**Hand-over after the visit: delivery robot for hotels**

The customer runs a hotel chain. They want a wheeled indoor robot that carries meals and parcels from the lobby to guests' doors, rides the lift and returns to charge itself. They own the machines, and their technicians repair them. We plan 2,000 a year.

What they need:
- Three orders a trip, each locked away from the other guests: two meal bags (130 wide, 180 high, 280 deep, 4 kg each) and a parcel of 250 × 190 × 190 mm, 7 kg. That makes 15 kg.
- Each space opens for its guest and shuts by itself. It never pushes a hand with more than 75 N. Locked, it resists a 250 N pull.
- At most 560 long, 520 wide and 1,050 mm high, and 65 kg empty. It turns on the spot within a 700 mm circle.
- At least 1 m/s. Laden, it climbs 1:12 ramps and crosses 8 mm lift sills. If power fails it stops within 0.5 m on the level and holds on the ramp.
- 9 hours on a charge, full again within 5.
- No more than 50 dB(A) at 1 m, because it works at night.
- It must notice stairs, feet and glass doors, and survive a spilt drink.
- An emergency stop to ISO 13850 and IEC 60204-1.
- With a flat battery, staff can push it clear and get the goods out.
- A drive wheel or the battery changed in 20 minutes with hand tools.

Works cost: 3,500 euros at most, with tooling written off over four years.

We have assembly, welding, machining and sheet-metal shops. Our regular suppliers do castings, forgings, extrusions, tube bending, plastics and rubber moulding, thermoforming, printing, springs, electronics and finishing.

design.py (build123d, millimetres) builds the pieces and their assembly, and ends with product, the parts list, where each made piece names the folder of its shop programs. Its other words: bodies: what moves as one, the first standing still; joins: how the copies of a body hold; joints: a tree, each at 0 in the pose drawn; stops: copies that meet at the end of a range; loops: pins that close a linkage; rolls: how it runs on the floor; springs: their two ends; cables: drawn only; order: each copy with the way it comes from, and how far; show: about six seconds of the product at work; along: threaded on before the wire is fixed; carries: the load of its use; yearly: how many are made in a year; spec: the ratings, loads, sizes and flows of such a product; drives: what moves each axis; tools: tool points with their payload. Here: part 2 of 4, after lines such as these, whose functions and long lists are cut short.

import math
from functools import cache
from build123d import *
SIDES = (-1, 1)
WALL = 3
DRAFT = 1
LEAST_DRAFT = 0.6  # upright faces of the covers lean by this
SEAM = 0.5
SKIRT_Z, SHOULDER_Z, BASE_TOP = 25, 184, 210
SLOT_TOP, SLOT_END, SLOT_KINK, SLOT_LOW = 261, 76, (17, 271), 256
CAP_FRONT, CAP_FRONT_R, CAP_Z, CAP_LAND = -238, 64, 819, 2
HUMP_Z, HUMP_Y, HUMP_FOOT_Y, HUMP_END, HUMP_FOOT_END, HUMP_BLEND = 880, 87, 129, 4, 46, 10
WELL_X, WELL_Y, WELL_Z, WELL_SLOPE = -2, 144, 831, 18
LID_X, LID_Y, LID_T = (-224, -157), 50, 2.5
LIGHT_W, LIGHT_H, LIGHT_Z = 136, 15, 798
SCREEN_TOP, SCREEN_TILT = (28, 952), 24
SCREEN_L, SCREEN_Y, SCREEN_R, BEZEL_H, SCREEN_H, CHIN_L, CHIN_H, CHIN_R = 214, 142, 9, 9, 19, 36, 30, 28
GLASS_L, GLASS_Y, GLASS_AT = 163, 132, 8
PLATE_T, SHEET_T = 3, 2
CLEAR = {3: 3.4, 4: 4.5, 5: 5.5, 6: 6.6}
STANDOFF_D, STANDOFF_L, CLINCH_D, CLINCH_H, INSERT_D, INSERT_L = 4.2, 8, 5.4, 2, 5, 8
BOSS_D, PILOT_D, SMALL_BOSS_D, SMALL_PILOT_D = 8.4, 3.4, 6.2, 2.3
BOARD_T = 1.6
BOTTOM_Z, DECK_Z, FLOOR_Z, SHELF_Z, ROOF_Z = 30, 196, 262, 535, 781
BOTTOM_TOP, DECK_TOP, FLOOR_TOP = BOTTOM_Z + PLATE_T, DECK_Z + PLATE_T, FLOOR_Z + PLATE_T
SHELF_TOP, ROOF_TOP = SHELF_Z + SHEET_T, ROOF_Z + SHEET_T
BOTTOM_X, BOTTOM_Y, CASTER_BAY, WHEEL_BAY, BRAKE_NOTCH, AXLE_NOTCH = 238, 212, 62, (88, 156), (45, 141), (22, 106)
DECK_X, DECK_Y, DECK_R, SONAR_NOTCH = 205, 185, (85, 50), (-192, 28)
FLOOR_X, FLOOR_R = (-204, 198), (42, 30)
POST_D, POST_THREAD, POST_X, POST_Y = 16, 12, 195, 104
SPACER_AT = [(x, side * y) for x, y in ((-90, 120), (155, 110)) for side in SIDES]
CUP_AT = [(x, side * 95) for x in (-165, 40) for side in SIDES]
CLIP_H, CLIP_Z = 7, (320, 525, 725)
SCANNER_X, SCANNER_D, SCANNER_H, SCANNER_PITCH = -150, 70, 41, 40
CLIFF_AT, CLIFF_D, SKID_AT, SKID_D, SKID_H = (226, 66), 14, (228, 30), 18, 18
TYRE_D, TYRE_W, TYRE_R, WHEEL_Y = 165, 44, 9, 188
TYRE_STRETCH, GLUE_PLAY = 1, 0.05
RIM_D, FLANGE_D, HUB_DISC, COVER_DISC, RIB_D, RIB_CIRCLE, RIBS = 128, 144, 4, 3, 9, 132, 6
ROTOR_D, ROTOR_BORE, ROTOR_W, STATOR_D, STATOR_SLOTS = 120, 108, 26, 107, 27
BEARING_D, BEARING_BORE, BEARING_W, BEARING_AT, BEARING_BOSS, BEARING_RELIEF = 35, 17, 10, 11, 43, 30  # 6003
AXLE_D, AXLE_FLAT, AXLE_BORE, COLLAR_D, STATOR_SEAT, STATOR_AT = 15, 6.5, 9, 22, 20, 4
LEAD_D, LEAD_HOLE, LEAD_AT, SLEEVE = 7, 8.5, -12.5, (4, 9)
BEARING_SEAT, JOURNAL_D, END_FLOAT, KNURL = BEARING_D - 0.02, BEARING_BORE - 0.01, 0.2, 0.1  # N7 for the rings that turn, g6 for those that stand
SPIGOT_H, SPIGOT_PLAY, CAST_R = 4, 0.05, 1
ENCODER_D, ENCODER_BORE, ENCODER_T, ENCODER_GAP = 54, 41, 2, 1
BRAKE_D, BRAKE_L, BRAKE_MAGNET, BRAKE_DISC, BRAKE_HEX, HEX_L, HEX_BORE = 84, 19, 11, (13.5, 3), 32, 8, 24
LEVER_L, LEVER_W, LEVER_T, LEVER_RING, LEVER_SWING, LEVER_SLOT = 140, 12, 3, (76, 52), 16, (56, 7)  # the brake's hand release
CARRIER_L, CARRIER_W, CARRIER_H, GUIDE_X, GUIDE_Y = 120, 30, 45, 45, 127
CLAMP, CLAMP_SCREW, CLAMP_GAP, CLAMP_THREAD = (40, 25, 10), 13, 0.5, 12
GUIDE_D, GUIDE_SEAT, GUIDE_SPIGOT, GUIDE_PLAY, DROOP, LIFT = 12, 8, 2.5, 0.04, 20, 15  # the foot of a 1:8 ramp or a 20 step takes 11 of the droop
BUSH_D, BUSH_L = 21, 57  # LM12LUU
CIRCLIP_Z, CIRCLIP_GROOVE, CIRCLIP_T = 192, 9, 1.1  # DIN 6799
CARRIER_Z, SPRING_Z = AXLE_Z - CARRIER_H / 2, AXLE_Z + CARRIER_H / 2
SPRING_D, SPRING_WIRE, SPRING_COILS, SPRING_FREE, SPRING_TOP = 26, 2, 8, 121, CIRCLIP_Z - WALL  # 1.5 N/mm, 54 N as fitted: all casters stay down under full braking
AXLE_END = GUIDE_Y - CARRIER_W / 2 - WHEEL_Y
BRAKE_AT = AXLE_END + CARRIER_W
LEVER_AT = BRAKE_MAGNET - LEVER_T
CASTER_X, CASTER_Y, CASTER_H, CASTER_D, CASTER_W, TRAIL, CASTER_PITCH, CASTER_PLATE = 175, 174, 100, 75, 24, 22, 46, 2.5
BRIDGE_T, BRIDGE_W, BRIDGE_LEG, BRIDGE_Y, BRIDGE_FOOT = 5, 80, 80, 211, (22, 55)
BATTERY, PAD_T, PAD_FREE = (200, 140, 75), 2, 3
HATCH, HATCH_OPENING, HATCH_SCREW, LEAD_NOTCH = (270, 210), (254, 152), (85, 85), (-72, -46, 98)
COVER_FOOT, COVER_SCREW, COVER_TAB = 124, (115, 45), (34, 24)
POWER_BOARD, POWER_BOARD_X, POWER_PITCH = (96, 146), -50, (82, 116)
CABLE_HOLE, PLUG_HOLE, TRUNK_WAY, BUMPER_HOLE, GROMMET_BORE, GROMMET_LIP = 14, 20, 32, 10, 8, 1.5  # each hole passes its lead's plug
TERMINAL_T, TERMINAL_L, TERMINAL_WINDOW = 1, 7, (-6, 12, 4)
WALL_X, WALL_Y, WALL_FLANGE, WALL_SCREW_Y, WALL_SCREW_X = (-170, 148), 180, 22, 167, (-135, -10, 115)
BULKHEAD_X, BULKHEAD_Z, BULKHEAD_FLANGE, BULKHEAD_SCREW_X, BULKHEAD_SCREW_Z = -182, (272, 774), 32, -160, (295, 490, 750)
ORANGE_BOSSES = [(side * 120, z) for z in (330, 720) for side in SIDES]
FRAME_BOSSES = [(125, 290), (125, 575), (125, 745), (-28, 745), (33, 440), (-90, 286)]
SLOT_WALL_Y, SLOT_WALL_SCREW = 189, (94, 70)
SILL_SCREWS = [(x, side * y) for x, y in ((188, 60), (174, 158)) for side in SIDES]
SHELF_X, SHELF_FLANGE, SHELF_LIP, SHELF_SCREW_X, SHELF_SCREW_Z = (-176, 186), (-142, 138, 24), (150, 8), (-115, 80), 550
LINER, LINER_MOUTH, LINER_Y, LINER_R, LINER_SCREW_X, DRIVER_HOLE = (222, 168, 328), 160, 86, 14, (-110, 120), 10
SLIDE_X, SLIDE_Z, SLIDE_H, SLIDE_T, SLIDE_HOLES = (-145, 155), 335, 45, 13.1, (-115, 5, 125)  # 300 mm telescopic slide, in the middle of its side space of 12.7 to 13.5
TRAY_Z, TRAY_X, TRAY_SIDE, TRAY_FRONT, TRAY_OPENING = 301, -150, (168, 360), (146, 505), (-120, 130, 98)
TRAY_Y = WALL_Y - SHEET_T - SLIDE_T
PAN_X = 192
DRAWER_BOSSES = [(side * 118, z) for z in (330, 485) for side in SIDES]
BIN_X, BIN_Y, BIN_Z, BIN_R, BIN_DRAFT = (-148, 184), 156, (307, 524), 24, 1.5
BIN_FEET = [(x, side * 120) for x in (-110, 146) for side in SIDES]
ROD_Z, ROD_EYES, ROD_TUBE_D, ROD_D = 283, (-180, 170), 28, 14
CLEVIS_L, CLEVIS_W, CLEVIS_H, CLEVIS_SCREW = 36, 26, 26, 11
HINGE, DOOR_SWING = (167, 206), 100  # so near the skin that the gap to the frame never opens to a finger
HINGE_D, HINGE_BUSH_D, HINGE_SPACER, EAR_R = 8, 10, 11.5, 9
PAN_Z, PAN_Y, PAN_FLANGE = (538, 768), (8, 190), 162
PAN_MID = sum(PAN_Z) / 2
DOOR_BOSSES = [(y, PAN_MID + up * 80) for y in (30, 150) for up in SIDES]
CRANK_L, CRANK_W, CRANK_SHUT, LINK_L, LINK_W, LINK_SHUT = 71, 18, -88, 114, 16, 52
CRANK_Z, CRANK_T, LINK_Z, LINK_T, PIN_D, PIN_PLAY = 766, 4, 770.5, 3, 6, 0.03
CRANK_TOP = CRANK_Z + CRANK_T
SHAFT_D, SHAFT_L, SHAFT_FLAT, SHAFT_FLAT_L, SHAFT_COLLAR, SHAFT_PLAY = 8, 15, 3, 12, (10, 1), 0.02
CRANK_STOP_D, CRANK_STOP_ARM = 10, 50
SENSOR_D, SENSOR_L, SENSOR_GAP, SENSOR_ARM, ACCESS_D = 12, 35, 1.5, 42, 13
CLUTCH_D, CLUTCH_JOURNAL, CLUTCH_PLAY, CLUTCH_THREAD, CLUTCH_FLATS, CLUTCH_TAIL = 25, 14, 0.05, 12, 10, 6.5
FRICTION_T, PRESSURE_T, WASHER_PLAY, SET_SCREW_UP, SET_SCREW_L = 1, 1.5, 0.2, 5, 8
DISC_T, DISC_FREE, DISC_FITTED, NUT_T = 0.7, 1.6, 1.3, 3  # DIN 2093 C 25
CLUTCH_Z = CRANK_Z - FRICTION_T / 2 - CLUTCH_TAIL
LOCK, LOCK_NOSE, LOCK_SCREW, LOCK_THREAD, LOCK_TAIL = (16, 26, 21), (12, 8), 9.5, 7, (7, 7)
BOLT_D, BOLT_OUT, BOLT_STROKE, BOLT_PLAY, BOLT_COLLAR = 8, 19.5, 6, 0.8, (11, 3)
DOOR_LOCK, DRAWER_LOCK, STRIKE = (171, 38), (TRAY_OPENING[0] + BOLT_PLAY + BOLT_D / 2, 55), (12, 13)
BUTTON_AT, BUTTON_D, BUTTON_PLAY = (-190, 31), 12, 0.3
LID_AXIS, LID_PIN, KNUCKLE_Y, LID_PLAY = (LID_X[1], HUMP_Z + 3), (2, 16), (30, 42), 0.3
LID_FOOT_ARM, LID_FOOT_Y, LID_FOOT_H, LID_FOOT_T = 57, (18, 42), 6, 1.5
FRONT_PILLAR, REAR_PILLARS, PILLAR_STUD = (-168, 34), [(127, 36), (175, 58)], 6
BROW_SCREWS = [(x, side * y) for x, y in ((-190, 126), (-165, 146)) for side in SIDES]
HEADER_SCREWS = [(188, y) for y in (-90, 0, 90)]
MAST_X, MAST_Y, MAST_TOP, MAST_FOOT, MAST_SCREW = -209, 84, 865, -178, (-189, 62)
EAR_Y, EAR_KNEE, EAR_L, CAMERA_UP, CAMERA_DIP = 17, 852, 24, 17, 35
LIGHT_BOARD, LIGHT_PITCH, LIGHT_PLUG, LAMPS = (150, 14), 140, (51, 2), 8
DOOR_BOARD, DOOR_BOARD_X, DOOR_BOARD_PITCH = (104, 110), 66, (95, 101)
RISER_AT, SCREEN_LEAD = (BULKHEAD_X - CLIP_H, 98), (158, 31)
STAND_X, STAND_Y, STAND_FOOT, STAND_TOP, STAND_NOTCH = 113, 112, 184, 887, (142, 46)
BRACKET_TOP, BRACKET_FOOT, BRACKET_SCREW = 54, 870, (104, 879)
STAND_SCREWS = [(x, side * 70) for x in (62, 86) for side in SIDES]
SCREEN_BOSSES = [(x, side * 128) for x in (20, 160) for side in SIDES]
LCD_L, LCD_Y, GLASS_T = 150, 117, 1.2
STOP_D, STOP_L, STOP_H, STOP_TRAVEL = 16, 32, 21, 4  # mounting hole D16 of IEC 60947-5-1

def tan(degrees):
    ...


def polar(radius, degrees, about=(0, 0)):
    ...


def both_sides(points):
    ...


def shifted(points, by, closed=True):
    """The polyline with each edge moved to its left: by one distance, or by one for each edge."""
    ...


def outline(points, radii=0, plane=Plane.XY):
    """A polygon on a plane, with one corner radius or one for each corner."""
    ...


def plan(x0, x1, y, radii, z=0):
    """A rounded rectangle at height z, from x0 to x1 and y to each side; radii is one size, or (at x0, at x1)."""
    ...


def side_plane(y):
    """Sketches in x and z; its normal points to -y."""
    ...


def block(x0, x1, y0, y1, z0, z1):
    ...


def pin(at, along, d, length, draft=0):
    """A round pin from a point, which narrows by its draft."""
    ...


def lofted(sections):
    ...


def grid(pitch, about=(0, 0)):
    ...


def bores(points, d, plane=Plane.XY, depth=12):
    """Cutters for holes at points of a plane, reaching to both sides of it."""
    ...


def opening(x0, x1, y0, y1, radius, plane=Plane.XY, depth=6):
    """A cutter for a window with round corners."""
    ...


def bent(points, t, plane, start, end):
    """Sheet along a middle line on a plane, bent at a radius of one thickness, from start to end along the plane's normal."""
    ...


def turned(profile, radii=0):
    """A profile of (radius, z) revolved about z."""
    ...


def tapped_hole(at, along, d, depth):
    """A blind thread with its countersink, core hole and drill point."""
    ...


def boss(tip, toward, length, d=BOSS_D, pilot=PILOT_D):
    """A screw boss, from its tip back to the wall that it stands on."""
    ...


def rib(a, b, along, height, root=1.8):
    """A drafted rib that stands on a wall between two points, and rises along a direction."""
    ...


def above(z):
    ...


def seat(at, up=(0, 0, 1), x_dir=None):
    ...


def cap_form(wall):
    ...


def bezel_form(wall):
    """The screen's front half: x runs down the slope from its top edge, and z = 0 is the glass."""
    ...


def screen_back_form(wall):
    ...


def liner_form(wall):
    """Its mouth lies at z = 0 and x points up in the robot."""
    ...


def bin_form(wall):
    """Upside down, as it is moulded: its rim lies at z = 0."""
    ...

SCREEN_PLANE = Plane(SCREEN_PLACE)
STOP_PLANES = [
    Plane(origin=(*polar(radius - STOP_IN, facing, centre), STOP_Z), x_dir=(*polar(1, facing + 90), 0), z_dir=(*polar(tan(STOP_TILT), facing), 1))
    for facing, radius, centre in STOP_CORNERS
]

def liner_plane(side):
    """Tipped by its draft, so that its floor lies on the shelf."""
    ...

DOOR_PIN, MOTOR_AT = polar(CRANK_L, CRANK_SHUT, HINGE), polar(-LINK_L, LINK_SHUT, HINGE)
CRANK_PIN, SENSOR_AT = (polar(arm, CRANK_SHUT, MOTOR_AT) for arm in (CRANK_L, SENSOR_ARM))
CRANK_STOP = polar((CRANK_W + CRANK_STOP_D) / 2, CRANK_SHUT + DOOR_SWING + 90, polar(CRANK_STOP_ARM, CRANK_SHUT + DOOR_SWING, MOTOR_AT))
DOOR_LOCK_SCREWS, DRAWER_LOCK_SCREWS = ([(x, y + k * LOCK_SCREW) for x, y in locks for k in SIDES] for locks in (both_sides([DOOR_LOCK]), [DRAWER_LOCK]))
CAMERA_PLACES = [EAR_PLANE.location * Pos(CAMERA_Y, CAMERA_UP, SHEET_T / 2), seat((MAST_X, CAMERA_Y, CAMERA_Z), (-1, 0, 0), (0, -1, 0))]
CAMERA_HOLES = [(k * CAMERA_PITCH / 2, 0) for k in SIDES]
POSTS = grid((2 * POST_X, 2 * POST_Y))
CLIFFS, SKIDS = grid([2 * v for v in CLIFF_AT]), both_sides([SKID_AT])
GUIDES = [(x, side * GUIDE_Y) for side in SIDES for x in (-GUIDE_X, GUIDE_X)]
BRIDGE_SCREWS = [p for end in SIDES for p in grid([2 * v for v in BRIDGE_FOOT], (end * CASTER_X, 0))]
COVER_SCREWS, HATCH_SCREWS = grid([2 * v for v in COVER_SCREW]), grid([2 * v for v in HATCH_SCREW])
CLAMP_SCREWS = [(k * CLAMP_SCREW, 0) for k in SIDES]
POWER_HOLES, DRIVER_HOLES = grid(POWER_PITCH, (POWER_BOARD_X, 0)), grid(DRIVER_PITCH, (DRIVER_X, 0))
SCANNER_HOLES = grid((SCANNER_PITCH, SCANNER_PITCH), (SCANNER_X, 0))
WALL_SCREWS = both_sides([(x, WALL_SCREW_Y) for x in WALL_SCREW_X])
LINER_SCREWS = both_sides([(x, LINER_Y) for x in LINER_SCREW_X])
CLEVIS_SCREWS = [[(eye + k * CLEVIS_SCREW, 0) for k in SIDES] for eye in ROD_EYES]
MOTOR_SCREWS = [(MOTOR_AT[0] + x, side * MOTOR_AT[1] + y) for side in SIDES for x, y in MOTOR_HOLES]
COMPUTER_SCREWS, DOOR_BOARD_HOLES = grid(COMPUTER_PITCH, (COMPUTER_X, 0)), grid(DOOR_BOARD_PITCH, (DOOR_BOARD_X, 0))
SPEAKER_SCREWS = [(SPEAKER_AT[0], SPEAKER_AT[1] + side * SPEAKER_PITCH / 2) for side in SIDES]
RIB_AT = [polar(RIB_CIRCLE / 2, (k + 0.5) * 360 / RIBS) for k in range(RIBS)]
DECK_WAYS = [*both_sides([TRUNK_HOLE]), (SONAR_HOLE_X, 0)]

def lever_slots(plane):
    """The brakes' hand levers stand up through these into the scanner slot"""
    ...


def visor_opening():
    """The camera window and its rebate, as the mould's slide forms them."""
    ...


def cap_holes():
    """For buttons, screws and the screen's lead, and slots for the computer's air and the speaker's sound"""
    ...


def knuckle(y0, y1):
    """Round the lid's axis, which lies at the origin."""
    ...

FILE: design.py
def lid_lugs():
    """They stand on the hump beside the lid's knuckles"""
    drop, y0 = LID_AXIS[1] - HUMP_Z + 1, KNUCKLE_Y[1] + LID_PLAY
    foot = LID_T + drop * tan(DRAFT)
    with BuildPart() as lug:
        with BuildSketch(side_plane(LID_Y)):
            with BuildLine():
                ThreePointArc((-LID_T, 0), (0, LID_T), (LID_T, 0))
                Polyline((LID_T, 0), (foot, -drop), (-foot, -drop), (-LID_T, 0))
            make_face()
        extrude(amount=LID_Y - y0)
        add(lofted([outline([(-5, y0 + i), (5, y0 + i), (5, LID_Y - i), (-5, LID_Y - i)], 0, Plane.XY.offset(z)) for i, z in ((0, -drop), (0.1, LID_T + 1))]), mode=Mode.INTERSECT)
        mirror(about=Plane.XZ)
    return (Pos(LID_AXIS[0], 0, LID_AXIS[1]) * lug.part).solids()


def make_cap(drilled=True):
    with BuildPart() as part:
        add(cap_form(0))
        add(cap_form(WALL), mode=Mode.SUBTRACT)
        add(above(CAP_Z), mode=Mode.INTERSECT)
        add([visor_opening(), *cap_holes()], mode=Mode.SUBTRACT)
        add(lid_lugs())
        if drilled:
            add(bores([LID_AXIS], LID_PIN[0], side_plane(0), LID_Y + 1), mode=Mode.SUBTRACT)
            add([bores([(0, 0)], STOP_D + BUTTON_PLAY, plane, WALL + 1)[0] for plane in STOP_PLANES], mode=Mode.SUBTRACT)
    return part.part


LID_BORE, LID_BORE_L = LID_PIN[0] + 0.2, 9


def make_service_lid(drilled=True):
    """A flap over the two push buttons. Its hinge's axis lies at the origin, in its top face."""
    length, notch = LID_X[1] - LID_X[0], KNUCKLE_Y[1]
    edge = [(-length, -LID_Y), (-LID_T - 1, -LID_Y), (-LID_T - 1, -notch), (0, -notch)]
    edge += [(x, -y) for x, y in edge[::-1]]
    with BuildPart() as part:
        loft([outline(shifted(edge, i), [8 - i, 0, 0, 0, 0, 0, 0, 8 - i], Plane.XY.offset(z)) for i, z in ((LID_T * tan(DRAFT), -LID_T), (0, 0))], ruled=True)
        add([knuckle(side * KNUCKLE_Y[0], side * notch) for side in SIDES])
        add([rib(*[(-LID_FOOT_ARM, side * y, -LID_T) for y in LID_FOOT_Y], (0, 0, -1), LID_FOOT_H, LID_FOOT_T) for side in SIDES])  # its feet
        if drilled:
            bore = [(0, 1), (LID_BORE / 2, 1), (LID_BORE / 2, -LID_BORE_L), (0, -LID_BORE_L - LID_BORE / 2 * tan(31))]
            add([seat((0, side * notch, 0), (0, side, 0)) * turned(bore) for side in SIDES], mode=Mode.SUBTRACT)
    return part.part


def bezel_extent():
    chin = SCREEN_L - CHIN_L
    profile = [(-60, -BEZEL_H), (chin, -BEZEL_H), (chin + 6, -CHIN_H), (300, -CHIN_H), (300, 60), (-60, 60)]
    return Solid.extrude(outline(profile, 0, side_plane(300)), (0, -600, 0))


LCD_AT = GLASS_AT + (GLASS_L - LCD_L) / 2


def make_screen_bezel():
    with BuildPart() as part:
        add(bezel_form(0))
        add(bezel_form(WALL), mode=Mode.SUBTRACT)
        add(bezel_extent(), mode=Mode.INTERSECT)
        add([boss((x, y, WALL - SCREEN_H), (0, 0, 1), SCREEN_H - 2 * WALL, SMALL_BOSS_D, SMALL_PILOT_D) for x, y in SCREEN_BOSSES])
        add(opening(GLASS_AT - 0.3, GLASS_AT + GLASS_L + 0.3, -GLASS_Y - 0.3, GLASS_Y + 0.3, 4, Plane.XY, GLASS_T), mode=Mode.SUBTRACT)
        add(opening(LCD_AT - 1, LCD_AT + LCD_L + 1, -LCD_Y - 1, LCD_Y + 1, 2), mode=Mode.SUBTRACT)
    return part.part


SCREEN_LEAD_AT = (158, SCREEN_LEAD[1])


def make_screen_back():
    floor = Plane.XY.offset(-SCREEN_H)
    with BuildPart() as part:
        add(screen_back_form(0))
        add(screen_back_form(WALL), mode=Mode.SUBTRACT)
        add(above(-BEZEL_H), mode=Mode.SUBTRACT)
        add([pin((x, y, 1 - SCREEN_H), (0, 0, 1), 2 * INSERT_D + 0.4, INSERT_L - 0.5, DRAFT) for x, y in STAND_SCREWS])  # bosses for the inserts
        add(bores(SCREEN_BOSSES, 3.3, floor, 4) + bores(STAND_SCREWS, INSERT_D, floor) + bores([SCREEN_LEAD_AT], CABLE_HOLE, floor, 4), mode=Mode.SUBTRACT)
    return part.part


def liner_holes():
    """Where its screws pass through its floor and their driver through its ceiling, each with the way out of the wall and its size."""
    place, up = liner_plane(1), Vector(1, 0, -tan(DRAFT)).normalized()
    floor = [place.to_local_coords(Vector(x, LINER_Y, SHELF_TOP)) for x in LINER_SCREW_X]
    return [(at, -up, CLEAR[4]) for at in floor] + [(at + up * (LINER[0] - 2 * at.Z * tan(DRAFT)), up, DRIVER_HOLE) for at in floor]


def make_liner(drilled=True):
    """One upper cabin"""
    with BuildPart() as part:
        add(liner_form(0))
        add(liner_form(WALL), mode=Mode.SUBTRACT)
        add(above(0), mode=Mode.INTERSECT)
        if drilled:
            add([pin(at + out, -out, d, 6) for at, out, d in liner_holes()], mode=Mode.SUBTRACT)
    return part.part


def make_bin():
    """The drawer's bin"""
    with BuildPart() as part:
        add(bin_form(0))
        add(bin_form(WALL), mode=Mode.SUBTRACT)
        add(above(0), mode=Mode.INTERSECT)
        add(bores(BIN_FEET, CLEAR[4], Plane.XY.offset(BIN_Z[1] - BIN_Z[0])), mode=Mode.SUBTRACT)
    return part.part


# Plates and bent sheet

def make_bottom_plate():
    """A cross: the casters swing in its corners, and each wheel drops out through a bay with its brake and clamp."""
    bay_x, bay_y = CASTER_X - CASTER_BAY, BRIDGE_LEG + 7
    quarter = [(BOTTOM_X, bay_y), (bay_x, bay_y), (bay_x, BOTTOM_Y), (WHEEL_BAY[0], BOTTOM_Y), WHEEL_BAY, (BRAKE_NOTCH[0], WHEEL_BAY[1]), BRAKE_NOTCH, (AXLE_NOTCH[0], BRAKE_NOTCH[1]), AXLE_NOTCH]
    radii = [8, CASTER_BAY - 2, 8, 8, 8, 4, 4, 4, 6]
    half = quarter + [(-x, y) for x, y in quarter[::-1]]
    with BuildPart() as part:
        extrude(outline(half + [(-x, -y) for x, y in half], 2 * (radii + radii[::-1])), PLATE_T)
        add([opening(-HATCH_OPENING[0] / 2, HATCH_OPENING[0] / 2, -HATCH_OPENING[1] / 2, HATCH_OPENING[1] / 2, 8), opening(*LEAD_NOTCH[:2], 0, LEAD_NOTCH[2], 6)], mode=Mode.SUBTRACT)
        add(bores(GUIDES, GUIDE_SEAT) + bores(BRIDGE_SCREWS, CLEAR[5]) + bores(HATCH_SCREWS + SKIDS, CLINCH_D) + bores(CLIFFS, CLIFF_D), mode=Mode.SUBTRACT)
    return part.part


def make_battery_hatch():
    """Battery, power board and wheel driver come out on it from below."""
    with BuildPart() as part:
        with BuildSketch():
            RectangleRounded(*HATCH, 20)
        extrude(amount=SHEET_T)
        add(bores(HATCH_SCREWS, CLEAR[4]) + bores(COVER_SCREWS, CLINCH_D), mode=Mode.SUBTRACT)
    return part.part


def make_caster_bridge():
    foot, wing = BRIDGE_T / 2, CASTER_H - BOTTOM_TOP + BRIDGE_T / 2
    line = [(-BRIDGE_Y, wing), (-BRIDGE_LEG, wing), (-BRIDGE_LEG, foot), (BRIDGE_LEG, foot), (BRIDGE_LEG, wing), (BRIDGE_Y, wing)]
    wings = Plane.XY.offset(wing)
    with BuildPart() as part:
        add(bent(line, BRIDGE_T, Plane.YZ, -BRIDGE_W / 2, BRIDGE_W / 2))
        add(bores(grid([2 * v for v in BRIDGE_FOOT]), 5) + bores(both_sides([(POST_X - CASTER_X, POST_Y)]), CLEAR[6], wings), mode=Mode.SUBTRACT)
        add(bores([p for side in SIDES for p in grid((CASTER_PITCH, CASTER_PITCH), (0, side * CASTER_Y))], 5, wings), mode=Mode.SUBTRACT)
    return part.part


def make_battery_cover():
    half, t = BATTERY[1] / 2, SHEET_T
    side, top = BATTERY[0] / 2 + SEAM + t / 2, BATTERY[2] + PAD_T + t / 2
    line = [(-COVER_FOOT, t / 2), (-side, t / 2), (-side, top), (side, top), (side, t / 2), (COVER_FOOT, t / 2)]
    tab = half + SEAM + t / 2
    with BuildPart() as part:
        add(bent(line, t, side_plane(0), -half + 2, half - 2))
        add(bent([(-tab, top - COVER_TAB[1]), (-tab, top), (tab, top), (tab, top - COVER_TAB[1])], t, Plane.YZ, -COVER_TAB[0], COVER_TAB[0]))
        add(bores(COVER_SCREWS, CLEAR[4]) + bores(POWER_HOLES + DRIVER_HOLES, STANDOFF_D, Plane.XY.offset(top)), mode=Mode.SUBTRACT)
    return part.part


def make_deck():
    with BuildPart() as part:
        with BuildSketch():
            add(plan(-DECK_X, DECK_X, DECK_Y, DECK_R))
            with Locations((15, 0)):
                RectangleRounded(190, 140, 20, mode=Mode.SUBTRACT)  # lightens it, and lets the boards' warm air rise
        extrude(amount=PLATE_T)
        add(bores(POSTS + SPACER_AT, CLEAR[6]) + bores(GUIDES, GUIDE_SEAT) + bores(CUP_AT, CLINCH_D) + bores(SCANNER_HOLES, CLEAR[3]), mode=Mode.SUBTRACT)
        add(bores(DECK_WAYS, TRUNK_WAY) + bores([(SCANNER_X, 0)], PLUG_HOLE), mode=Mode.SUBTRACT)
        add([opening(-DECK_X - 10, SONAR_NOTCH[0], -SONAR_NOTCH[1], SONAR_NOTCH[1], 6), *lever_slots(Plane.XY)], mode=Mode.SUBTRACT)
    return part.part


def make_cargo_floor():
    with BuildPart() as part:
        extrude(plan(*FLOOR_X, WALL_Y, FLOOR_R), PLATE_T)
        add(bores(SPACER_AT, CLEAR[6]) + bores(WALL_SCREWS + SILL_SCREWS + both_sides([SLOT_WALL_SCREW]), CLINCH_D) + bores(CLEVIS_SCREWS[0], CLEAR[4]), mode=Mode.SUBTRACT)
        add(bores(DRAWER_LOCK_SCREWS, CLEAR[3]) + bores([DRAWER_LOCK], LOCK_TAIL[0] + 1), mode=Mode.SUBTRACT)
    return part.part


def make_slot_wall():
    """It closes the scanner slot at the rear; z = 0 is the cargo floor's underside."""
    x, t = SLOT_END + 4, SHEET_T
    with BuildPart() as part:
        add(bent([(x, BASE_TOP + 1 - FLOOR_Z), (x, -t / 2), (x + 24, -t / 2)], t, side_plane(0), -SLOT_WALL_Y, SLOT_WALL_Y))
        add(bores(both_sides([SLOT_WALL_SCREW]), CLEAR[4]), mode=Mode.SUBTRACT)
    return part.part


@cache
def make_right_wall():
    t = SHEET_T
    y, foot, top = WALL_Y - t / 2, FLOOR_TOP + t / 2, ROOF_Z - t / 2
    web = side_plane(y)
    flange_holes = [(x, WALL_SCREW_Y) for x in WALL_SCREW_X]
    with BuildPart() as part:
        add(bent([(WALL_Y - WALL_FLANGE, foot), (y, foot), (y, top), (WALL_Y - WALL_FLANGE, top)], t, Plane.YZ, *WALL_X))
        add(bores(flange_holes, CLEAR[4], Plane.XY.offset(foot), 3) + bores(flange_holes, CLINCH_D, Plane.XY.offset(top), 3), mode=Mode.SUBTRACT)
        add(bores(FRAME_BOSSES + [(BULKHEAD_SCREW_X, z) for z in BULKHEAD_SCREW_Z], CLEAR[4], web, 3), mode=Mode.SUBTRACT)
        add(bores([(x, SHELF_SCREW_Z) for x in SHELF_SCREW_X] + [(x, SLIDE_Z) for x in SLIDE_HOLES], CLINCH_D, web, 3), mode=Mode.SUBTRACT)
        add([opening(*window, 16, web, 3) for window in ((-135, 15, 375, 520), (51, 118, 375, 520), (-135, 105, 580, 725))], mode=Mode.SUBTRACT)
    return part.part


def make_left_wall():
    with BuildPart() as part:
        add(make_right_wall())
        mirror(about=Plane.XZ, mode=Mode.REPLACE)
    return part.part


def make_bulkhead():
    t = SHEET_T
    x, y = BULKHEAD_X + t / 2, WALL_Y - 1.5 * t
    web = Plane.YZ.offset(x)
    with BuildPart() as part:
        add(bent([(BULKHEAD_X + BULKHEAD_FLANGE, -y), (x, -y), (x, y), (BULKHEAD_X + BULKHEAD_FLANGE, y)], t, Plane.XY, *BULKHEAD_Z))
        add(bores(ORANGE_BOSSES, CLEAR[4], web, 3) + bores([(BULKHEAD_SCREW_X, z) for z in BULKHEAD_SCREW_Z], CLINCH_D, side_plane(0), WALL_Y), mode=Mode.SUBTRACT)
        add([opening(-135, 135, z0, z1, 20, web, 3) for z0, z1 in ((355, 510), (540, 695))], mode=Mode.SUBTRACT)
        add(opening(-38, 38, BULKHEAD_Z[0] - 20, TRAY_Z + 4, 8, web, 3), mode=Mode.SUBTRACT)
    return part.part


def hinge_ears(inner_y, t):
    """The two lugs of shelf and roof that carry the hinge rods."""
    x, y = HINGE
    with BuildPart() as part:
        with BuildSketch():
            with Locations((x, 0)):
                SlotCenterToCenter(2 * y, 2 * EAR_R, rotation=90)
            add(outline([(WALL_X[1] + 4, -inner_y), (x - EAR_R, 12 - y), (x - EAR_R, y - 12), (WALL_X[1] + 4, inner_y)]))
        extrude(amount=t)
    return part.part


def make_shelf():
    t = SHEET_T
    y, lip = WALL_Y - 1.5 * t, SHELF_X[1] - t / 2
    x0, x1, high = SHELF_FLANGE
    with BuildPart() as part:
        extrude(plan(SHELF_X[0], SHELF_X[1] - 2 * t, y - 1.5 * t, (4, 0)), t)
        add(bent([(x1, t / 2), (lip, t / 2), (lip, -SHELF_LIP[1])], t, side_plane(0), -SHELF_LIP[0], SHELF_LIP[0]))  # a blunt lip over the bin's rim
        add([hinge_ears(y - 1.5 * t, t), bent([(-y, high), (-y, t / 2), (y, t / 2), (y, high)], t, Plane.YZ, x0, x1)])
        add(bores(both_sides([HINGE]), CLEAR[5]) + bores(LINER_SCREWS, CLINCH_D), mode=Mode.SUBTRACT)
        add(bores([(x, SHELF_SCREW_Z - SHELF_Z) for x in SHELF_SCREW_X], CLEAR[4], side_plane(0), WALL_Y), mode=Mode.SUBTRACT)
        add([opening(a, b, side * LINER_Y - 48, side * LINER_Y + 48, 14) for side in SIDES for a, b in ((-90, -8), (18, 100))], mode=Mode.SUBTRACT)
    return part.part

def make_roof():
    with BuildPart() as part:
        extrude(plan(*FLOOR_X, WALL_Y, (FLOOR_R[0], 10)), SHEET_T)
        add(hinge_ears(WALL_Y, SHEET_T))
        add(bores(WALL_SCREWS, CLEAR[4]) + bores(both_sides([HINGE]), CLEAR[5]) + bores(MOTOR_SCREWS, CLEAR[4]) + bores(DOOR_BOARD_HOLES, STANDOFF_D), mode=Mode.SUBTRACT)
        add(bores(BROW_SCREWS + HEADER_SCREWS + COMPUTER_SCREWS + SPEAKER_SCREWS + both_sides([MAST_SCREW, FRONT_PILLAR, *REAR_PILLARS, CRANK_STOP]), CLINCH_D), mode=Mode.SUBTRACT)
        add(bores(both_sides([DOOR_LOCK]), LOCK_NOSE[0] + BUTTON_PLAY) + bores(DOOR_LOCK_SCREWS, CLEAR[3]), mode=Mode.SUBTRACT)
        add(bores(both_sides([MOTOR_AT]), CLUTCH_D + 1) + bores([RISER_AT], PLUG_HOLE) + bores(both_sides([DOOR_PIN]), ACCESS_D) + bores(both_sides([SENSOR_AT]), SENSOR_D + BUTTON_PLAY), mode=Mode.SUBTRACT)
    return part.part


def make_tray():
    """The lock's bolt stands up into the opening of its floor, against the inner edge."""
    t = SHEET_T
    y, x, floor = TRAY_Y - t / 2, PAN_X - t / 2, TRAY_Z + t / 2
    front, (x0, x1, half) = Plane.YZ.offset(x), TRAY_OPENING
    with BuildPart() as part:
        extrude(plan(TRAY_X, PAN_X - 2 * t, TRAY_Y - 2 * t, 0, TRAY_Z), t)
        add(bent([(-y, TRAY_SIDE[1]), (-y, floor), (y, floor), (y, TRAY_SIDE[1])], t, Plane.YZ, TRAY_X, TRAY_SIDE[0]))
        add(bent([(0, floor), (x, floor), (x, TRAY_FRONT[1])], t, side_plane(0), -TRAY_FRONT[0], TRAY_FRONT[0]))
        add(bores(BIN_FEET, CLINCH_D, Plane.XY.offset(floor), 3) + bores(CLEVIS_SCREWS[1], CLEAR[4], Plane.XY.offset(floor), 3), mode=Mode.SUBTRACT)
        add(bores(DRAWER_BOSSES, CLEAR[4], front, 3) + bores([(x, SLIDE_Z) for x in SLIDE_HOLES], CLINCH_D, side_plane(0), WALL_Y), mode=Mode.SUBTRACT)
        add([opening(x0, x1, -half, half, 20, Plane.XY.offset(floor), 3), opening(-60, 60, 400, 470, 20, front, 3)], mode=Mode.SUBTRACT)
    return part.part


def make_clevis():
    t = SHEET_T
    y = (CLEVIS_W + t) / 2
    with BuildPart() as part:
        add(bent([(-y, CLEVIS_H), (-y, t / 2), (y, t / 2), (y, CLEVIS_H)], t, Plane.YZ, -CLEVIS_L / 2, CLEVIS_L / 2))
        add(bores([(k * CLEVIS_SCREW, 0) for k in SIDES], CLINCH_D) + bores([(0, ROD_Z - FLOOR_TOP)], 5.3, side_plane(0), CLEVIS_W), mode=Mode.SUBTRACT)
    return part.part


def make_door_pan():
    """The door's inner panel, the same for both doors; z = 0 is its middle. The lock's bolt drops into the window of its upper flange."""
    t = SHEET_T
    x, z = PAN_X - t / 2, (PAN_Z[1] - PAN_Z[0] - t) / 2
    catch = DOOR_LOCK[0] - BOLT_D / 2 - BOLT_PLAY
    with BuildPart() as part:
        add(bent([(PAN_FLANGE, -z), (x, -z), (x, z), (PAN_FLANGE, z)], t, side_plane(0), -PAN_Y[1], -PAN_Y[0]))
        for level in (-z, z):
            with BuildSketch(Plane.XY.offset(level)):
                with Locations((HINGE[0], HINGE[1] - 11)):
                    SlotCenterToCenter(22, 2 * EAR_R, rotation=90)
            extrude(amount=t / 2, both=True)
        add(bores([HINGE], HINGE_BUSH_D, Plane.XY, z + t) + bores([DOOR_PIN], CLINCH_D, Plane.XY, z + t), mode=Mode.SUBTRACT)
        add(opening(catch, catch + STRIKE[0], DOOR_LOCK[1] - STRIKE[1] / 2, DOOR_LOCK[1] + STRIKE[1] / 2, 3, Plane.XY, z + t), mode=Mode.SUBTRACT)
        add(bores([(y, h - PAN_MID) for y, h in DOOR_BOSSES], CLEAR[4], Plane.YZ.offset(x), 3), mode=Mode.SUBTRACT)
    return part.part


def d_section(d, flat, play=0):
    """A shaft with a flat toward +x."""
    with BuildSketch() as sketch:
        Circle((d + play) / 2)
        split(bisect_by=Plane.YZ.offset(flat + play / 2), keep=Keep.BOTTOM)
    return sketch.sketch


def make_crank():
    """Its eye is reamed for the clutch's hub, and is gripped between the two friction washers."""
    with BuildPart() as part:
        with BuildSketch():
            Circle(CLUTCH_D / 2)
            with Locations((CRANK_L / 2, 0)):
                SlotCenterToCenter(CRANK_L, CRANK_W)
        extrude(amount=CRANK_T)
        add(bores([(0, 0)], CLUTCH_JOURNAL) + bores([(CRANK_L, 0)], 4), mode=Mode.SUBTRACT)
    return part.part


def make_pressure_washer():
    """It turns with the hub's two flats, so that slipping can't undo the nut."""
    with BuildPart() as part:
        with BuildSketch():
            Circle(CLUTCH_D / 2)
        extrude(amount=PRESSURE_T)
        with BuildSketch():
            Circle((CLUTCH_THREAD + WASHER_PLAY) / 2)
            Rectangle(CLUTCH_FLATS + WASHER_PLAY, CLUTCH_D, mode=Mode.INTERSECT)
        extrude(amount=PRESSURE_T, mode=Mode.SUBTRACT)
    return part.part


def make_link():
    with BuildPart() as part:
        with BuildSketch():
            with Locations((LINK_L / 2, 0)):
                SlotCenterToCenter(LINK_L, LINK_W)
        extrude(amount=LINK_T)
        add(bores([(0, 0), (LINK_L, 0)], PIN_D), mode=Mode.SUBTRACT)
    return part.part


def make_camera_mast():
    """It ends in an ear for each camera; the left one leans forward."""
    t = SHEET_T
    x, foot, fork = MAST_X + t / 2, ROOF_TOP + t / 2, EAR_KNEE - 3 * t
    with BuildPart() as part:
        add(bent([(MAST_FOOT, foot), (x, foot), (x, fork)], t, side_plane(0), -MAST_Y, MAST_Y))
        add(block(MAST_X, MAST_X + t, EAR_Y, MAST_Y, fork, MAST_TOP))
        add(bent([(x, fork), (x, EAR_KNEE), polar(EAR_L, 90 + CAMERA_DIP, (x, EAR_KNEE))], t, side_plane(0), EAR_Y, MAST_Y))
        add(bores(both_sides([MAST_SCREW]), CLEAR[4], Plane.XY.offset(ROOF_TOP), 3), mode=Mode.SUBTRACT)
        upright = Plane.YZ.offset(x)
        add([hole for place in CAMERA_PLACES for hole in bores(CAMERA_HOLES, CLEAR[3], Plane(place), 3)], mode=Mode.SUBTRACT)
        add([*bores([(side * LIGHT_PITCH / 2, LIGHT_Z) for side in SIDES], STANDOFF_D, upright, 3), opening(-62, 62, LIGHT_Z - 2, 834, 6, upright, 3)], mode=Mode.SUBTRACT)
    return part.part


BRACKET_X = STAND_X - PLATE_T
BRACKET_SCREWS = [(side * BRACKET_SCREW[0], BRACKET_SCREW[1]) for side in SIDES]


def make_screen_stand():
    """Its foot is screwed through the cap to four pillars on the roof."""
    t, well = PLATE_T, Plane.XY.offset(WELL_Z)
    with BuildPart() as part:
        add(bent([(STAND_FOOT, WELL_Z + t / 2), (STAND_X, WELL_Z + t / 2), (STAND_X, STAND_TOP)], t, side_plane(0), -STAND_Y, STAND_Y))
        add([*bores(both_sides(REAR_PILLARS), CLEAR[4], well, 4), opening(STAND_NOTCH[0], STAND_FOOT + 20, -STAND_NOTCH[1], STAND_NOTCH[1], 8, well)], mode=Mode.SUBTRACT)
        add(bores(BRACKET_SCREWS, CLINCH_D, Plane.YZ.offset(STAND_X), 4), mode=Mode.SUBTRACT)
    return part.part


def make_screen_bracket():
    """It is screwed to the screen on the bench, and then to the stand from the front, beside the hump."""
    t = PLATE_T
    top = SCREEN_PLANE.from_local_coords((BRACKET_TOP, 0, -SCREEN_H - t / 2))
    knee = (BRACKET_X, top.Z - (BRACKET_X - top.X) * tan(SCREEN_TILT))
    with BuildPart() as part:
        add(bent([(BRACKET_X, BRACKET_FOOT), knee, (top.X, top.Z)], t, side_plane(0), -STAND_Y, STAND_Y))
        add(bores(STAND_SCREWS, CLEAR[4], SCREEN_PLANE.offset(-SCREEN_H), 4) + bores(BRACKET_SCREWS, CLEAR[4], Plane.YZ.offset(BRACKET_X), 4), mode=Mode.SUBTRACT)
    return part.part


# Turned, milled and cast pieces

EDGE = 0.5


def stepped_bar(steps, z=0):
    """The profile of a bar from steps of (diameter, length), with both ends chamfered."""
    points = []
    for d, length in steps:
        points += [(d / 2, z), (d / 2, z := z + length)]
    (r0, z0), (r1, z1) = points[0], points[-1]
    return [(0, z0), (r0 - EDGE, z0), (r0, z0 + EDGE), *points[1:-1], (r1, z1 - EDGE), (r1 - EDGE, z1), (0, z1)]


POST_STEPS = [(POST_D, DECK_Z - CASTER_H - BRIDGE_T)]
SPACER_STEPS = [(POST_D, FLOOR_Z - DECK_TOP)]
GUIDE_L = DECK_Z - BOTTOM_TOP
GUIDE_STEPS = [(GUIDE_SEAT - GUIDE_PLAY, GUIDE_SPIGOT), (GUIDE_D, GUIDE_L), (GUIDE_SEAT - GUIDE_PLAY, GUIDE_SPIGOT)]
GROOVE_Z, GROOVE_W = CIRCLIP_Z - BOTTOM_TOP + GUIDE_SPIGOT - 0.05, CIRCLIP_T + 0.05
HINGE_STEPS = [(HINGE_D, ROOF_Z - SHELF_TOP)]
AXLE_STEPS = [
    (AXLE_D, CARRIER_W + BRAKE_MAGNET), (JOURNAL_D, -BEARING_AT - BRAKE_AT - BRAKE_MAGNET), (COLLAR_D, BEARING_AT + STATOR_AT),
    (STATOR_SEAT + KNURL, BEARING_AT - STATOR_AT), (JOURNAL_D, BEARING_W),
]
FLAT_L = AXLE_STEPS[0][1] + 1


def tapped_post(steps, d=6):
    length = sum(step[1] for step in steps)
    with BuildPart() as part:
        add(turned(stepped_bar(steps)))
        add([tapped_hole((0, 0, z), (0, 0, way), d, POST_THREAD) for z, way in ((0, 1), (length, -1))], mode=Mode.SUBTRACT)
    return part.part


def make_post():
    return tapped_post(POST_STEPS)


def make_slot_spacer():
    return tapped_post(SPACER_STEPS)


def make_guide():
    """Its spigots stand in reamed holes of bottom plate and deck; a clip in its groove keeps the spring on it until the deck is laid."""
    with BuildPart() as part:
        add(tapped_post(GUIDE_STEPS, 5))
        add(ring(GUIDE_D + 1, CIRCLIP_GROOVE, GROOVE_W, GROOVE_Z), mode=Mode.SUBTRACT)
    return part.part


SEAT_L = CIRCLIP_Z - CARRIER_Z - BUSH_L - LIFT


def make_spring_seat():
    """Its flange lies under z = 0. Its tube guides the spring, and the ball bush meets its end at full lift."""
    bore, outer, taper = GUIDE_D / 2 + 0.2, SPRING_D / 2 - SPRING_WIRE - 0.8, SEAT_L * tan(DRAFT)
    flange = SPRING_D / 2 + 1
    return turned([(bore, 0), (flange, 0), (flange - 0.1, -WALL), (outer, -WALL), (outer - taper, -SEAT_L), (bore + taper, -SEAT_L)])


def make_hinge_rod():
    return tapped_post(HINGE_STEPS, 5)


CLUTCH_STEPS = [
    (CLUTCH_THREAD, CLUTCH_TAIL), (CLUTCH_JOURNAL - CLUTCH_PLAY, CRANK_T + 1.5 * FRICTION_T), (CLUTCH_D, ROOF_TOP - SHAFT_COLLAR[1] - CRANK_TOP - FRICTION_T),
]
SET_SCREW_AT = CRANK_TOP + FRICTION_T + SET_SCREW_UP - CLUTCH_Z


def make_clutch_hub():
    """Reamed for the gearmotor's 8 mm D-shaft, with a set screw on its flat; its tail has a fine thread and two flats."""
    length, bore = sum(step[1] for step in CLUTCH_STEPS), SHAFT_D / 2
    with BuildPart() as part:
        add(turned(stepped_bar(CLUTCH_STEPS)))
        add(turned([(0, 0), (bore, 0), (bore, length - EDGE), (bore + EDGE, length), (0, length)]), mode=Mode.SUBTRACT)
        add([block(k * CLUTCH_FLATS / 2, k * CLUTCH_D, -CLUTCH_D, CLUTCH_D, -1, CLUTCH_TAIL) for k in SIDES], mode=Mode.SUBTRACT)
        add(pin((0, 0, SET_SCREW_AT), (1, 0, 0), 4, CLUTCH_D), mode=Mode.SUBTRACT)
    return part.part


AXLE_BORE_END = LEAD_AT + 1.5


def make_axle():
    """Hollow for the motor's lead, which leaves through a slanted hole; the flat, for clamp and brake, faces +x, and the stator's seat is knurled."""
    bore = AXLE_BORE / 2
    with BuildPart() as part:
        add(turned(stepped_bar(AXLE_STEPS, AXLE_END)))
        add(turned([(0, AXLE_END), (bore + EDGE, AXLE_END), (bore, AXLE_END + EDGE), (bore, AXLE_BORE_END), (0, AXLE_BORE_END + bore * tan(31))]), mode=Mode.SUBTRACT)
        add(pin((0, 0, LEAD_AT), (1, 0, 1), LEAD_HOLE, 25), mode=Mode.SUBTRACT)
        add(block(AXLE_FLAT, AXLE_D, -AXLE_D, AXLE_D, AXLE_END - 1, AXLE_END + FLAT_L), mode=Mode.SUBTRACT)
    return part.part


RECESS_W, RECESS_TOP, MOUTH_W = CLAMP[0] + 2, CLAMP_GAP - AXLE_FLAT, AXLE_D + 0.5


def make_wheel_carrier():
    """The axle is laid into its seat from below, and the clamp presses on its flat."""
    with BuildPart() as part:
        Box(CARRIER_L, CARRIER_W, CARRIER_H)
        add(bores([(k * GUIDE_X, 0) for k in SIDES], BUSH_D, Plane.XY, CARRIER_H) + bores([(0, 0)], AXLE_D, side_plane(0), CARRIER_W), mode=Mode.SUBTRACT)
        mouths = part.edges().filter_by(GeomType.CIRCLE)
        chamfer(mouths.filter_by(lambda edge: abs(edge.arc_center.Z) > 1 or edge.arc_center.Y > 0), EDGE)
        add([block(-w / 2, w / 2, -CARRIER_W, CARRIER_W, -CARRIER_H, top) for w, top in ((RECESS_W, RECESS_TOP), (MOUTH_W, 0))], mode=Mode.SUBTRACT)
        add([tapped_hole((x, y, RECESS_TOP), (0, 0, 1), 5, CLAMP_THREAD) for x, y in CLAMP_SCREWS], mode=Mode.SUBTRACT)
    return part.part


def make_axle_clamp():
    with BuildPart() as part:
        Box(*CLAMP)
        add(bores(CLAMP_SCREWS, CLEAR[5]), mode=Mode.SUBTRACT)
    return part.part


def rim_form(less=0):
    """The outside of the hub's rim with its ribs, which key the tyre."""
    grow = TYRE_W * tan(LEAST_DRAFT)
    with BuildPart() as part:
        add([pin((x, y, TYRE_W / 2), (0, 0, -1), d + 2 * grow, TYRE_W, LEAST_DRAFT) for (x, y), d in [((0, 0), RIM_D - less), *((at, RIB_D) for at in RIB_AT)]])
    return part.part


HUB_BORE = ROTOR_D - 2


def make_hub():
    face, seat_end = TYRE_W / 2, BEARING_AT + BEARING_W
    rim, boss_r, seat_r = ROTOR_D / 2, BEARING_BOSS / 2, BEARING_SEAT / 2
    room = [(0, -face), (rim + EDGE, -face), (rim, EDGE - face), (rim, ROTOR_W / 2), (HUB_BORE / 2, ROTOR_W / 2), (HUB_BORE / 2 - 0.2, face), (boss_r + 0.6, face), (boss_r, BEARING_AT)]
    room += [(seat_r + EDGE, BEARING_AT), (seat_r, BEARING_AT + EDGE), (seat_r, seat_end), (BEARING_RELIEF / 2, seat_end), (BEARING_RELIEF / 2 - 0.2, face), (0, face)]
    with BuildPart() as part:
        add(rim_form())
        add(pin((0, 0, face), (0, 0, 1), FLANGE_D, HUB_DISC, DRAFT))
        add(turned(room, [CAST_R * (z == face and r > boss_r) for r, z in room]), mode=Mode.SUBTRACT)
        add([rib((*polar(33, a), face), (*polar(rim + 2, a), face), (0, 0, -1), 4, 2.5) for a in range(0, 360, 360 // RIBS)])
        add([tapped_hole((x, y, -face), (0, 0, 1), 4, 10) for x, y in RIB_AT], mode=Mode.SUBTRACT)
    return part.part


def hexagon(across_flats, z):
    return outline([polar(across_flats / math.sqrt(3), k * 60) for k in range(6)], 0, Plane.XY.offset(z))


def make_hub_cover():
    """z = 0 is the face that meets the hub. Its boss has a turned pilot for the encoder's ring, and the hexagon outside drives the brake's disc."""
    boss_top, seat_end, hex_end = TYRE_W / 2 - BEARING_AT, TYRE_W / 2 - BEARING_AT - BEARING_W - END_FLOAT, -COVER_DISC - HEX_L
    spigot, boss_r, seat_r, pilot = (ROTOR_D - SPIGOT_PLAY) / 2, BEARING_BOSS / 2, BEARING_SEAT / 2, (ENCODER_BORE - GLUE_PLAY) / 2
    profile = [(0, -COVER_DISC), (FLANGE_D / 2, -COVER_DISC), (FLANGE_D / 2 - 0.1, 0)]
    profile += [(spigot, 0), (spigot, SPIGOT_H - EDGE), (spigot - EDGE, SPIGOT_H), (spigot - 3, SPIGOT_H), (spigot - 3.2, 0)]
    profile += [(boss_r + 0.6, 0), (boss_r, boss_top - ENCODER_T), (pilot, boss_top - ENCODER_T), (pilot, boss_top - EDGE), (pilot - EDGE, boss_top)]
    profile += [(seat_r + EDGE, boss_top), (seat_r, boss_top - EDGE), (seat_r, seat_end), (BEARING_RELIEF / 2, seat_end), (BEARING_RELIEF / 2 - 0.1, 0), (0, 0)]
    with BuildPart() as part:
        add(turned(profile, [CAST_R * (z == 0 and boss_r < r < spigot) for r, z in profile]))
        loft([hexagon(BRAKE_HEX, -COVER_DISC), hexagon(BRAKE_HEX - 2 * HEX_L * tan(DRAFT), hex_end)], ruled=True)
        add([rib((*polar(boss_r - 2, a), 0), (*polar(spigot - 1, a), 0), (0, 0, 1), 3, 2.5) for a in range(0, 360, 360 // RIBS)])
        add([*bores(RIB_AT, CLEAR[4]), pin((0, 0, 0), (0, 0, -1), HEX_BORE, -hex_end, 3 * DRAFT)], mode=Mode.SUBTRACT)
    return part.part


def make_tyre():
    half = TYRE_W / 2
    with BuildPart() as part:
        add(turned([(RIM_D / 2 - 5, -half), (TYRE_D / 2, -half), (TYRE_D / 2, half), (RIM_D / 2 - 5, half)], [0, TYRE_R, TYRE_R, 0]))
        add(rim_form(TYRE_STRETCH), mode=Mode.SUBTRACT)
    return part.part


def ring(outer, bore, height, z=0):
    with BuildPart() as part:
        with BuildSketch(Plane.XY.offset(z)):
            Circle(outer / 2)
            Circle(bore / 2, mode=Mode.SUBTRACT)
        extrude(amount=height)
    return part.part


def make_spring():
    return ring(SPRING_D, SPRING_D - 2 * SPRING_WIRE, SPRING_TOP - SPRING_Z)


# Circuit boards, bare

def bare_board(size, holes):
    with BuildPart() as part:
        with BuildSketch():
            RectangleRounded(*size, 2)
            with Locations(holes):
                Circle(3.2 / 2, mode=Mode.SUBTRACT)
        extrude(amount=BOARD_T)
    return part.part


def make_power_board():
    return bare_board(POWER_BOARD, grid(POWER_PITCH))


def make_door_board():
    return bare_board(DOOR_BOARD, grid(DOOR_BOARD_PITCH))


def make_light_board():
    return bare_board(LIGHT_BOARD, [(side * LIGHT_PITCH / 2, 0) for side in SIDES])


# Bought parts

def make_screw(d, length, head_d, head_h, key=0, domed=True):
    """The head bears on z = 0. It has a hexagon socket, or without a key a cross recess."""
    with BuildPart() as part:
        head = [(head_d / 2, 0), (head_d / 2, head_h * 0.2), (head_d * 0.4, head_h * 0.65), (head_d * 0.25, head_h)] if domed else [(head_d / 2, 0), (head_d / 2, head_h)]
        tip = [(d * 0.39, -length), (d / 2, d * 0.12 - length)] if key else [(d * 0.1, -length), (d / 2, d * 0.8 - length)]
        add(turned([(0, -length), *tip, (d / 2, 0), *head, (0, head_h)]))
        with BuildSketch(Plane.XY.offset(head_h)):
            if key:
                RegularPolygon(key / 2, 6, major_radius=False)
            else:
                Rectangle(head_d * 0.45, d * 0.2)
                Rectangle(d * 0.2, head_d * 0.45)
        extrude(amount=-head_h * 0.6, mode=Mode.SUBTRACT)
    return part.part


def make_shoulder_screw():
    """The shoulder's end bears on z = 0."""
    r = (PIN_D - PIN_PLAY) / 2
    with BuildPart() as part:
        add(turned([(0, -4), (2, -4), (2, 0), (r, 0), (r, 4), (5, 4), (5, 7), (0, 7)]))
        with BuildSketch(Plane.XY.offset(7)):
            RegularPolygon(1.5, 6, major_radius=False)
        extrude(amount=-2, mode=Mode.SUBTRACT)
    return part.part


def make_set_screw():
    """Its top face lies on z = 0."""
    with BuildPart() as part:
        add(turned([(0, -SET_SCREW_L), (1.55, -SET_SCREW_L), (2, 0.5 - SET_SCREW_L), (2, 0), (0, 0)]))
        with BuildSketch():
            RegularPolygon(1, 6, major_radius=False)
        extrude(amount=-3, mode=Mode.SUBTRACT)
    return part.part


def make_disc_spring():
    """Drawn free, with its rim on z = 0; the nut presses it to its fitted height."""
    bore, rim, cone = (CLUTCH_THREAD + WASHER_PLAY) / 2, CLUTCH_D / 2, DISC_FREE - DISC_T
    return turned([(bore, -DISC_FREE), (rim, -DISC_T), (rim, 0), (bore, -cone)])


CRANK_STOP_L = ROOF_Z - CRANK_Z


def make_crank_stop():
    """It stands on z = 0, and its stud points down."""
    with BuildPart() as part:
        add([pin((0, 0, 0), (0, 0, 1), CRANK_STOP_D, CRANK_STOP_L), pin((0, 0, 0), (0, 0, -1), 4, PILLAR_STUD)])
        with BuildSketch(Plane.XY.offset(CRANK_STOP_L)):
            RegularPolygon(2, 6, major_radius=False)
        extrude(amount=-4, mode=Mode.SUBTRACT)
    return part.part


LOCK_HOLES = [(0, k * LOCK_SCREW) for k in SIDES]


def make_lock():
    """Its nose stands on z = 0, and both end faces are tapped; coil and spring aren't drawn"""
    (deep, wide, high), (collar, collar_t) = LOCK, BOLT_COLLAR
    guide, room, floor = BOLT_D / 2 + 0.05, collar / 2 + 0.2, -2 * collar_t - BOLT_STROKE
    with BuildPart() as part:
        extrude(plan(-deep / 2, deep / 2, wide / 2, 2), -high)
        add(pin((0, 0, 0), (0, 0, 1), *LOCK_NOSE))
        add(turned([(0, -high), (2.05, -high), (2.05, floor), (room, floor), (room, -collar_t), (guide, -collar_t), (guide, BOLT_OUT), (0, BOLT_OUT)]), mode=Mode.SUBTRACT)
        add([pin((x, y, z), (0, 0, way), 3, LOCK_THREAD) for x, y in LOCK_HOLES for z, way in ((0, -1), (-high, 1))], mode=Mode.SUBTRACT)
    return part.part


def make_lock_bolt():
    """Thrown. Its bevel faces +x, and the lock keeps it from turning; a service hook draws it back by the head of its tail."""
    r, (collar, collar_t), (head, out) = BOLT_D / 2, BOLT_COLLAR, LOCK_TAIL
    end, root = -LOCK[2] - out, -2 * collar_t
    with BuildPart() as part:
        add(turned([(0, end), (head / 2, end), (head / 2, end + 2), (2, end + 2), (2, root), (collar / 2, root), (collar / 2, -collar_t), (r, -collar_t), (r, BOLT_OUT), (0, BOLT_OUT)]))
        split(bisect_by=Plane(origin=(1 - r, 0, BOLT_OUT), z_dir=(BOLT_STROKE, 0, BOLT_D - 1)), keep=Keep.BOTTOM)
    return part.part


def make_lock_nut():
    with BuildPart() as part:
        with BuildSketch():
            RegularPolygon(4, 6, major_radius=False)
        extrude(amount=4.7)
        add(pin((0, 0, 0), (0, 0, 1), 7.2, 6.2))
        add(bores([(0, 0)], 5), mode=Mode.SUBTRACT)
    return part.part


def make_clinch_nut():
    return turned([(2, -0.9), (CLINCH_D / 2, -0.9), (CLINCH_D / 2, 0), (3.95, 0), (3.95, CLINCH_H), (2, CLINCH_H)])


def make_pillar(length):
    """A male-female hexagon spacer M4; its stud points down."""
    with BuildPart() as part:
        with BuildSketch():
            RegularPolygon(3.5, 6, major_radius=False)
        extrude(amount=length)
        add(pin((0, 0, 0), (0, 0, -1), 4, PILLAR_STUD))
        add(pin((0, 0, length), (0, 0, -1), 4, 10), mode=Mode.SUBTRACT)
    return part.part


def make_hinge_bush():
    """Its flange stands on z = 0."""
    bore, outer = HINGE_D / 2 + 0.04, HINGE_BUSH_D / 2 + 0.025
    return turned([(bore, -3), (outer, -3), (outer, 0), (7.5, 0), (7.5, 1), (bore, 1)])


def make_grommet(hole, t):
    """Its groove holds a sheet that lies on z = 0. It is slit, and goes round the lead once the plug is through."""
    bore, neck, lip = GROMMET_BORE / 2, hole / 2, hole / 2 + 1
    with BuildPart() as part:
        add(turned([(bore, -GROMMET_LIP), (lip - 1, -GROMMET_LIP), (lip, 0), (neck, 0), (neck, t), (lip, t), (lip - 1, t + GROMMET_LIP), (bore, t + GROMMET_LIP)]))
        add(block(0, lip + 1, -0.1, 0.1, -2 * t, 2 * t), mode=Mode.SUBTRACT)
    return part.part


def make_axle_bush():
    """Its flange stands on z = 0."""
    bore, outer = LEAD_D / 2 + 0.1, AXLE_BORE / 2 + 0.1
    return turned([(bore, -6), (outer, -6), (outer, 0), (6, 0), (6, 2), (bore, 2)])


def make_cable_clip():
    """Its foot sticks to z = 0, and the cable runs along x."""
    with BuildPart() as part:
        add([block(-10, 10, -7, 7, 0, 2), block(-4, 4, -2, 2, 0, CLIP_H), pin((-4, 0, CLIP_H), (1, 0, 0), 10, 8)])
        add([pin((-5, 0, CLIP_H), (1, 0, 0), 7.2, 10), block(-5, 5, -2, 2, CLIP_H, 2 * CLIP_H)], mode=Mode.SUBTRACT)
    return part.part


def make_battery_pad():
    return block(4 - BATTERY[0] / 2, BATTERY[0] / 2 - 4, 4 - BATTERY[1] / 2, BATTERY[1] / 2 - 4, 0, PAD_FREE)


def make_circlip():
    with BuildPart() as part:
        add(ring(18.5, CIRCLIP_GROOVE, CIRCLIP_T))
        add(block(0, 10, -3.75, 3.75, -1, 2), mode=Mode.SUBTRACT)
    return part.part


def make_lid_pin():
    """ISO 8745: the lid turns on its plain half, and the ridges of its grooved half bite into a hole of its own size."""
    d, length = LID_PIN
    with BuildPart() as part:
        add(pin((0, 0, 0), (0, 0, 1), d, length))
        chamfer(part.edges().filter_by(GeomType.CIRCLE), 0.2)
        add(pin((0, 0, length / 2 + 1), (0, 0, 1), d + 0.03, length / 2 - 1.5))  # the ridges as one band
    return part.part


def make_terminal():
    """Its ring lies on z = 0, and its barrel stands up from there."""
    with BuildPart() as part:
        with BuildSketch():
            with Locations((TERMINAL_L / 2, 0)):
                SlotCenterToCenter(TERMINAL_L, 6)
            Circle(3.2 / 2, mode=Mode.SUBTRACT)
        extrude(amount=TERMINAL_T)
        add(pin((TERMINAL_L, 0, 0), (0, 0, 1), 4, 8))
    return part.part


def make_skid():
    """It stands on z = 0, with its screw's seat one wall above."""
    r = SKID_D / 2
    return turned([(CLEAR[4] / 2, 0), (r, 0), (r, SKID_H), (4.5, SKID_H), (4.5, WALL), (CLEAR[4] / 2, WALL)], [0, 0, 3, 0, 0, 0])


STATOR_WEB, HEAD_PEGS = STATOR_AT + 2, [(k * 4, 24) for k in SIDES]


def make_stator():
    """A wound stack on a spider, with the Hall board; two holes in its web locate the encoder's head."""
    with BuildPart() as part:
        add(ring(STATOR_D, 64, ROTOR_W - 2, 1 - ROTOR_W / 2))
        with BuildSketch(), PolarLocations(STATOR_D / 2, STATOR_SLOTS):
            Rectangle(7, 2.5)
        extrude(amount=ROTOR_W, both=True, mode=Mode.SUBTRACT)
        add([ring(98, 70, ROTOR_W + 6, -ROTOR_W / 2 - 3), ring(66, 28, 3, STATOR_WEB), ring(BEARING_RELIEF, STATOR_SEAT, BEARING_AT - 1 - STATOR_AT, STATOR_AT)])
        add(bores(HEAD_PEGS, 2.5), mode=Mode.SUBTRACT)
    return part.part


def make_encoder_head():
    with BuildPart() as part:
        add(block(-7, 7, 21, 27, ENCODER_GAP - BEARING_AT, STATOR_WEB))
        add([pin((x, y, STATOR_WEB), (0, 0, 1), 2.5 - GLUE_PLAY, 3) for x, y in HEAD_PEGS])
    return part.part


def lever_arm(degrees):
    """The outline of the brake's lever, at an angle from upright."""
    with BuildSketch(Plane.XY.offset(LEVER_AT)) as sketch:
        with Locations(polar((LEVER_L + LEVER_RING[1] / 2) / 2, 180 + degrees)):
            RectangleRounded(LEVER_L - LEVER_RING[1] / 2, LEVER_W, 4, rotation=degrees)
    return sketch.sketch


def make_brake_lever():
    """With the brake set. Thrown over, its cam ring lifts the armature without current and stays there, and opens the brake's lever switch."""
    with BuildPart() as part:
        add(ring(*LEVER_RING, LEVER_T, LEVER_AT))
        extrude(lever_arm(-LEVER_SWING / 2), LEVER_T)
    return part.part
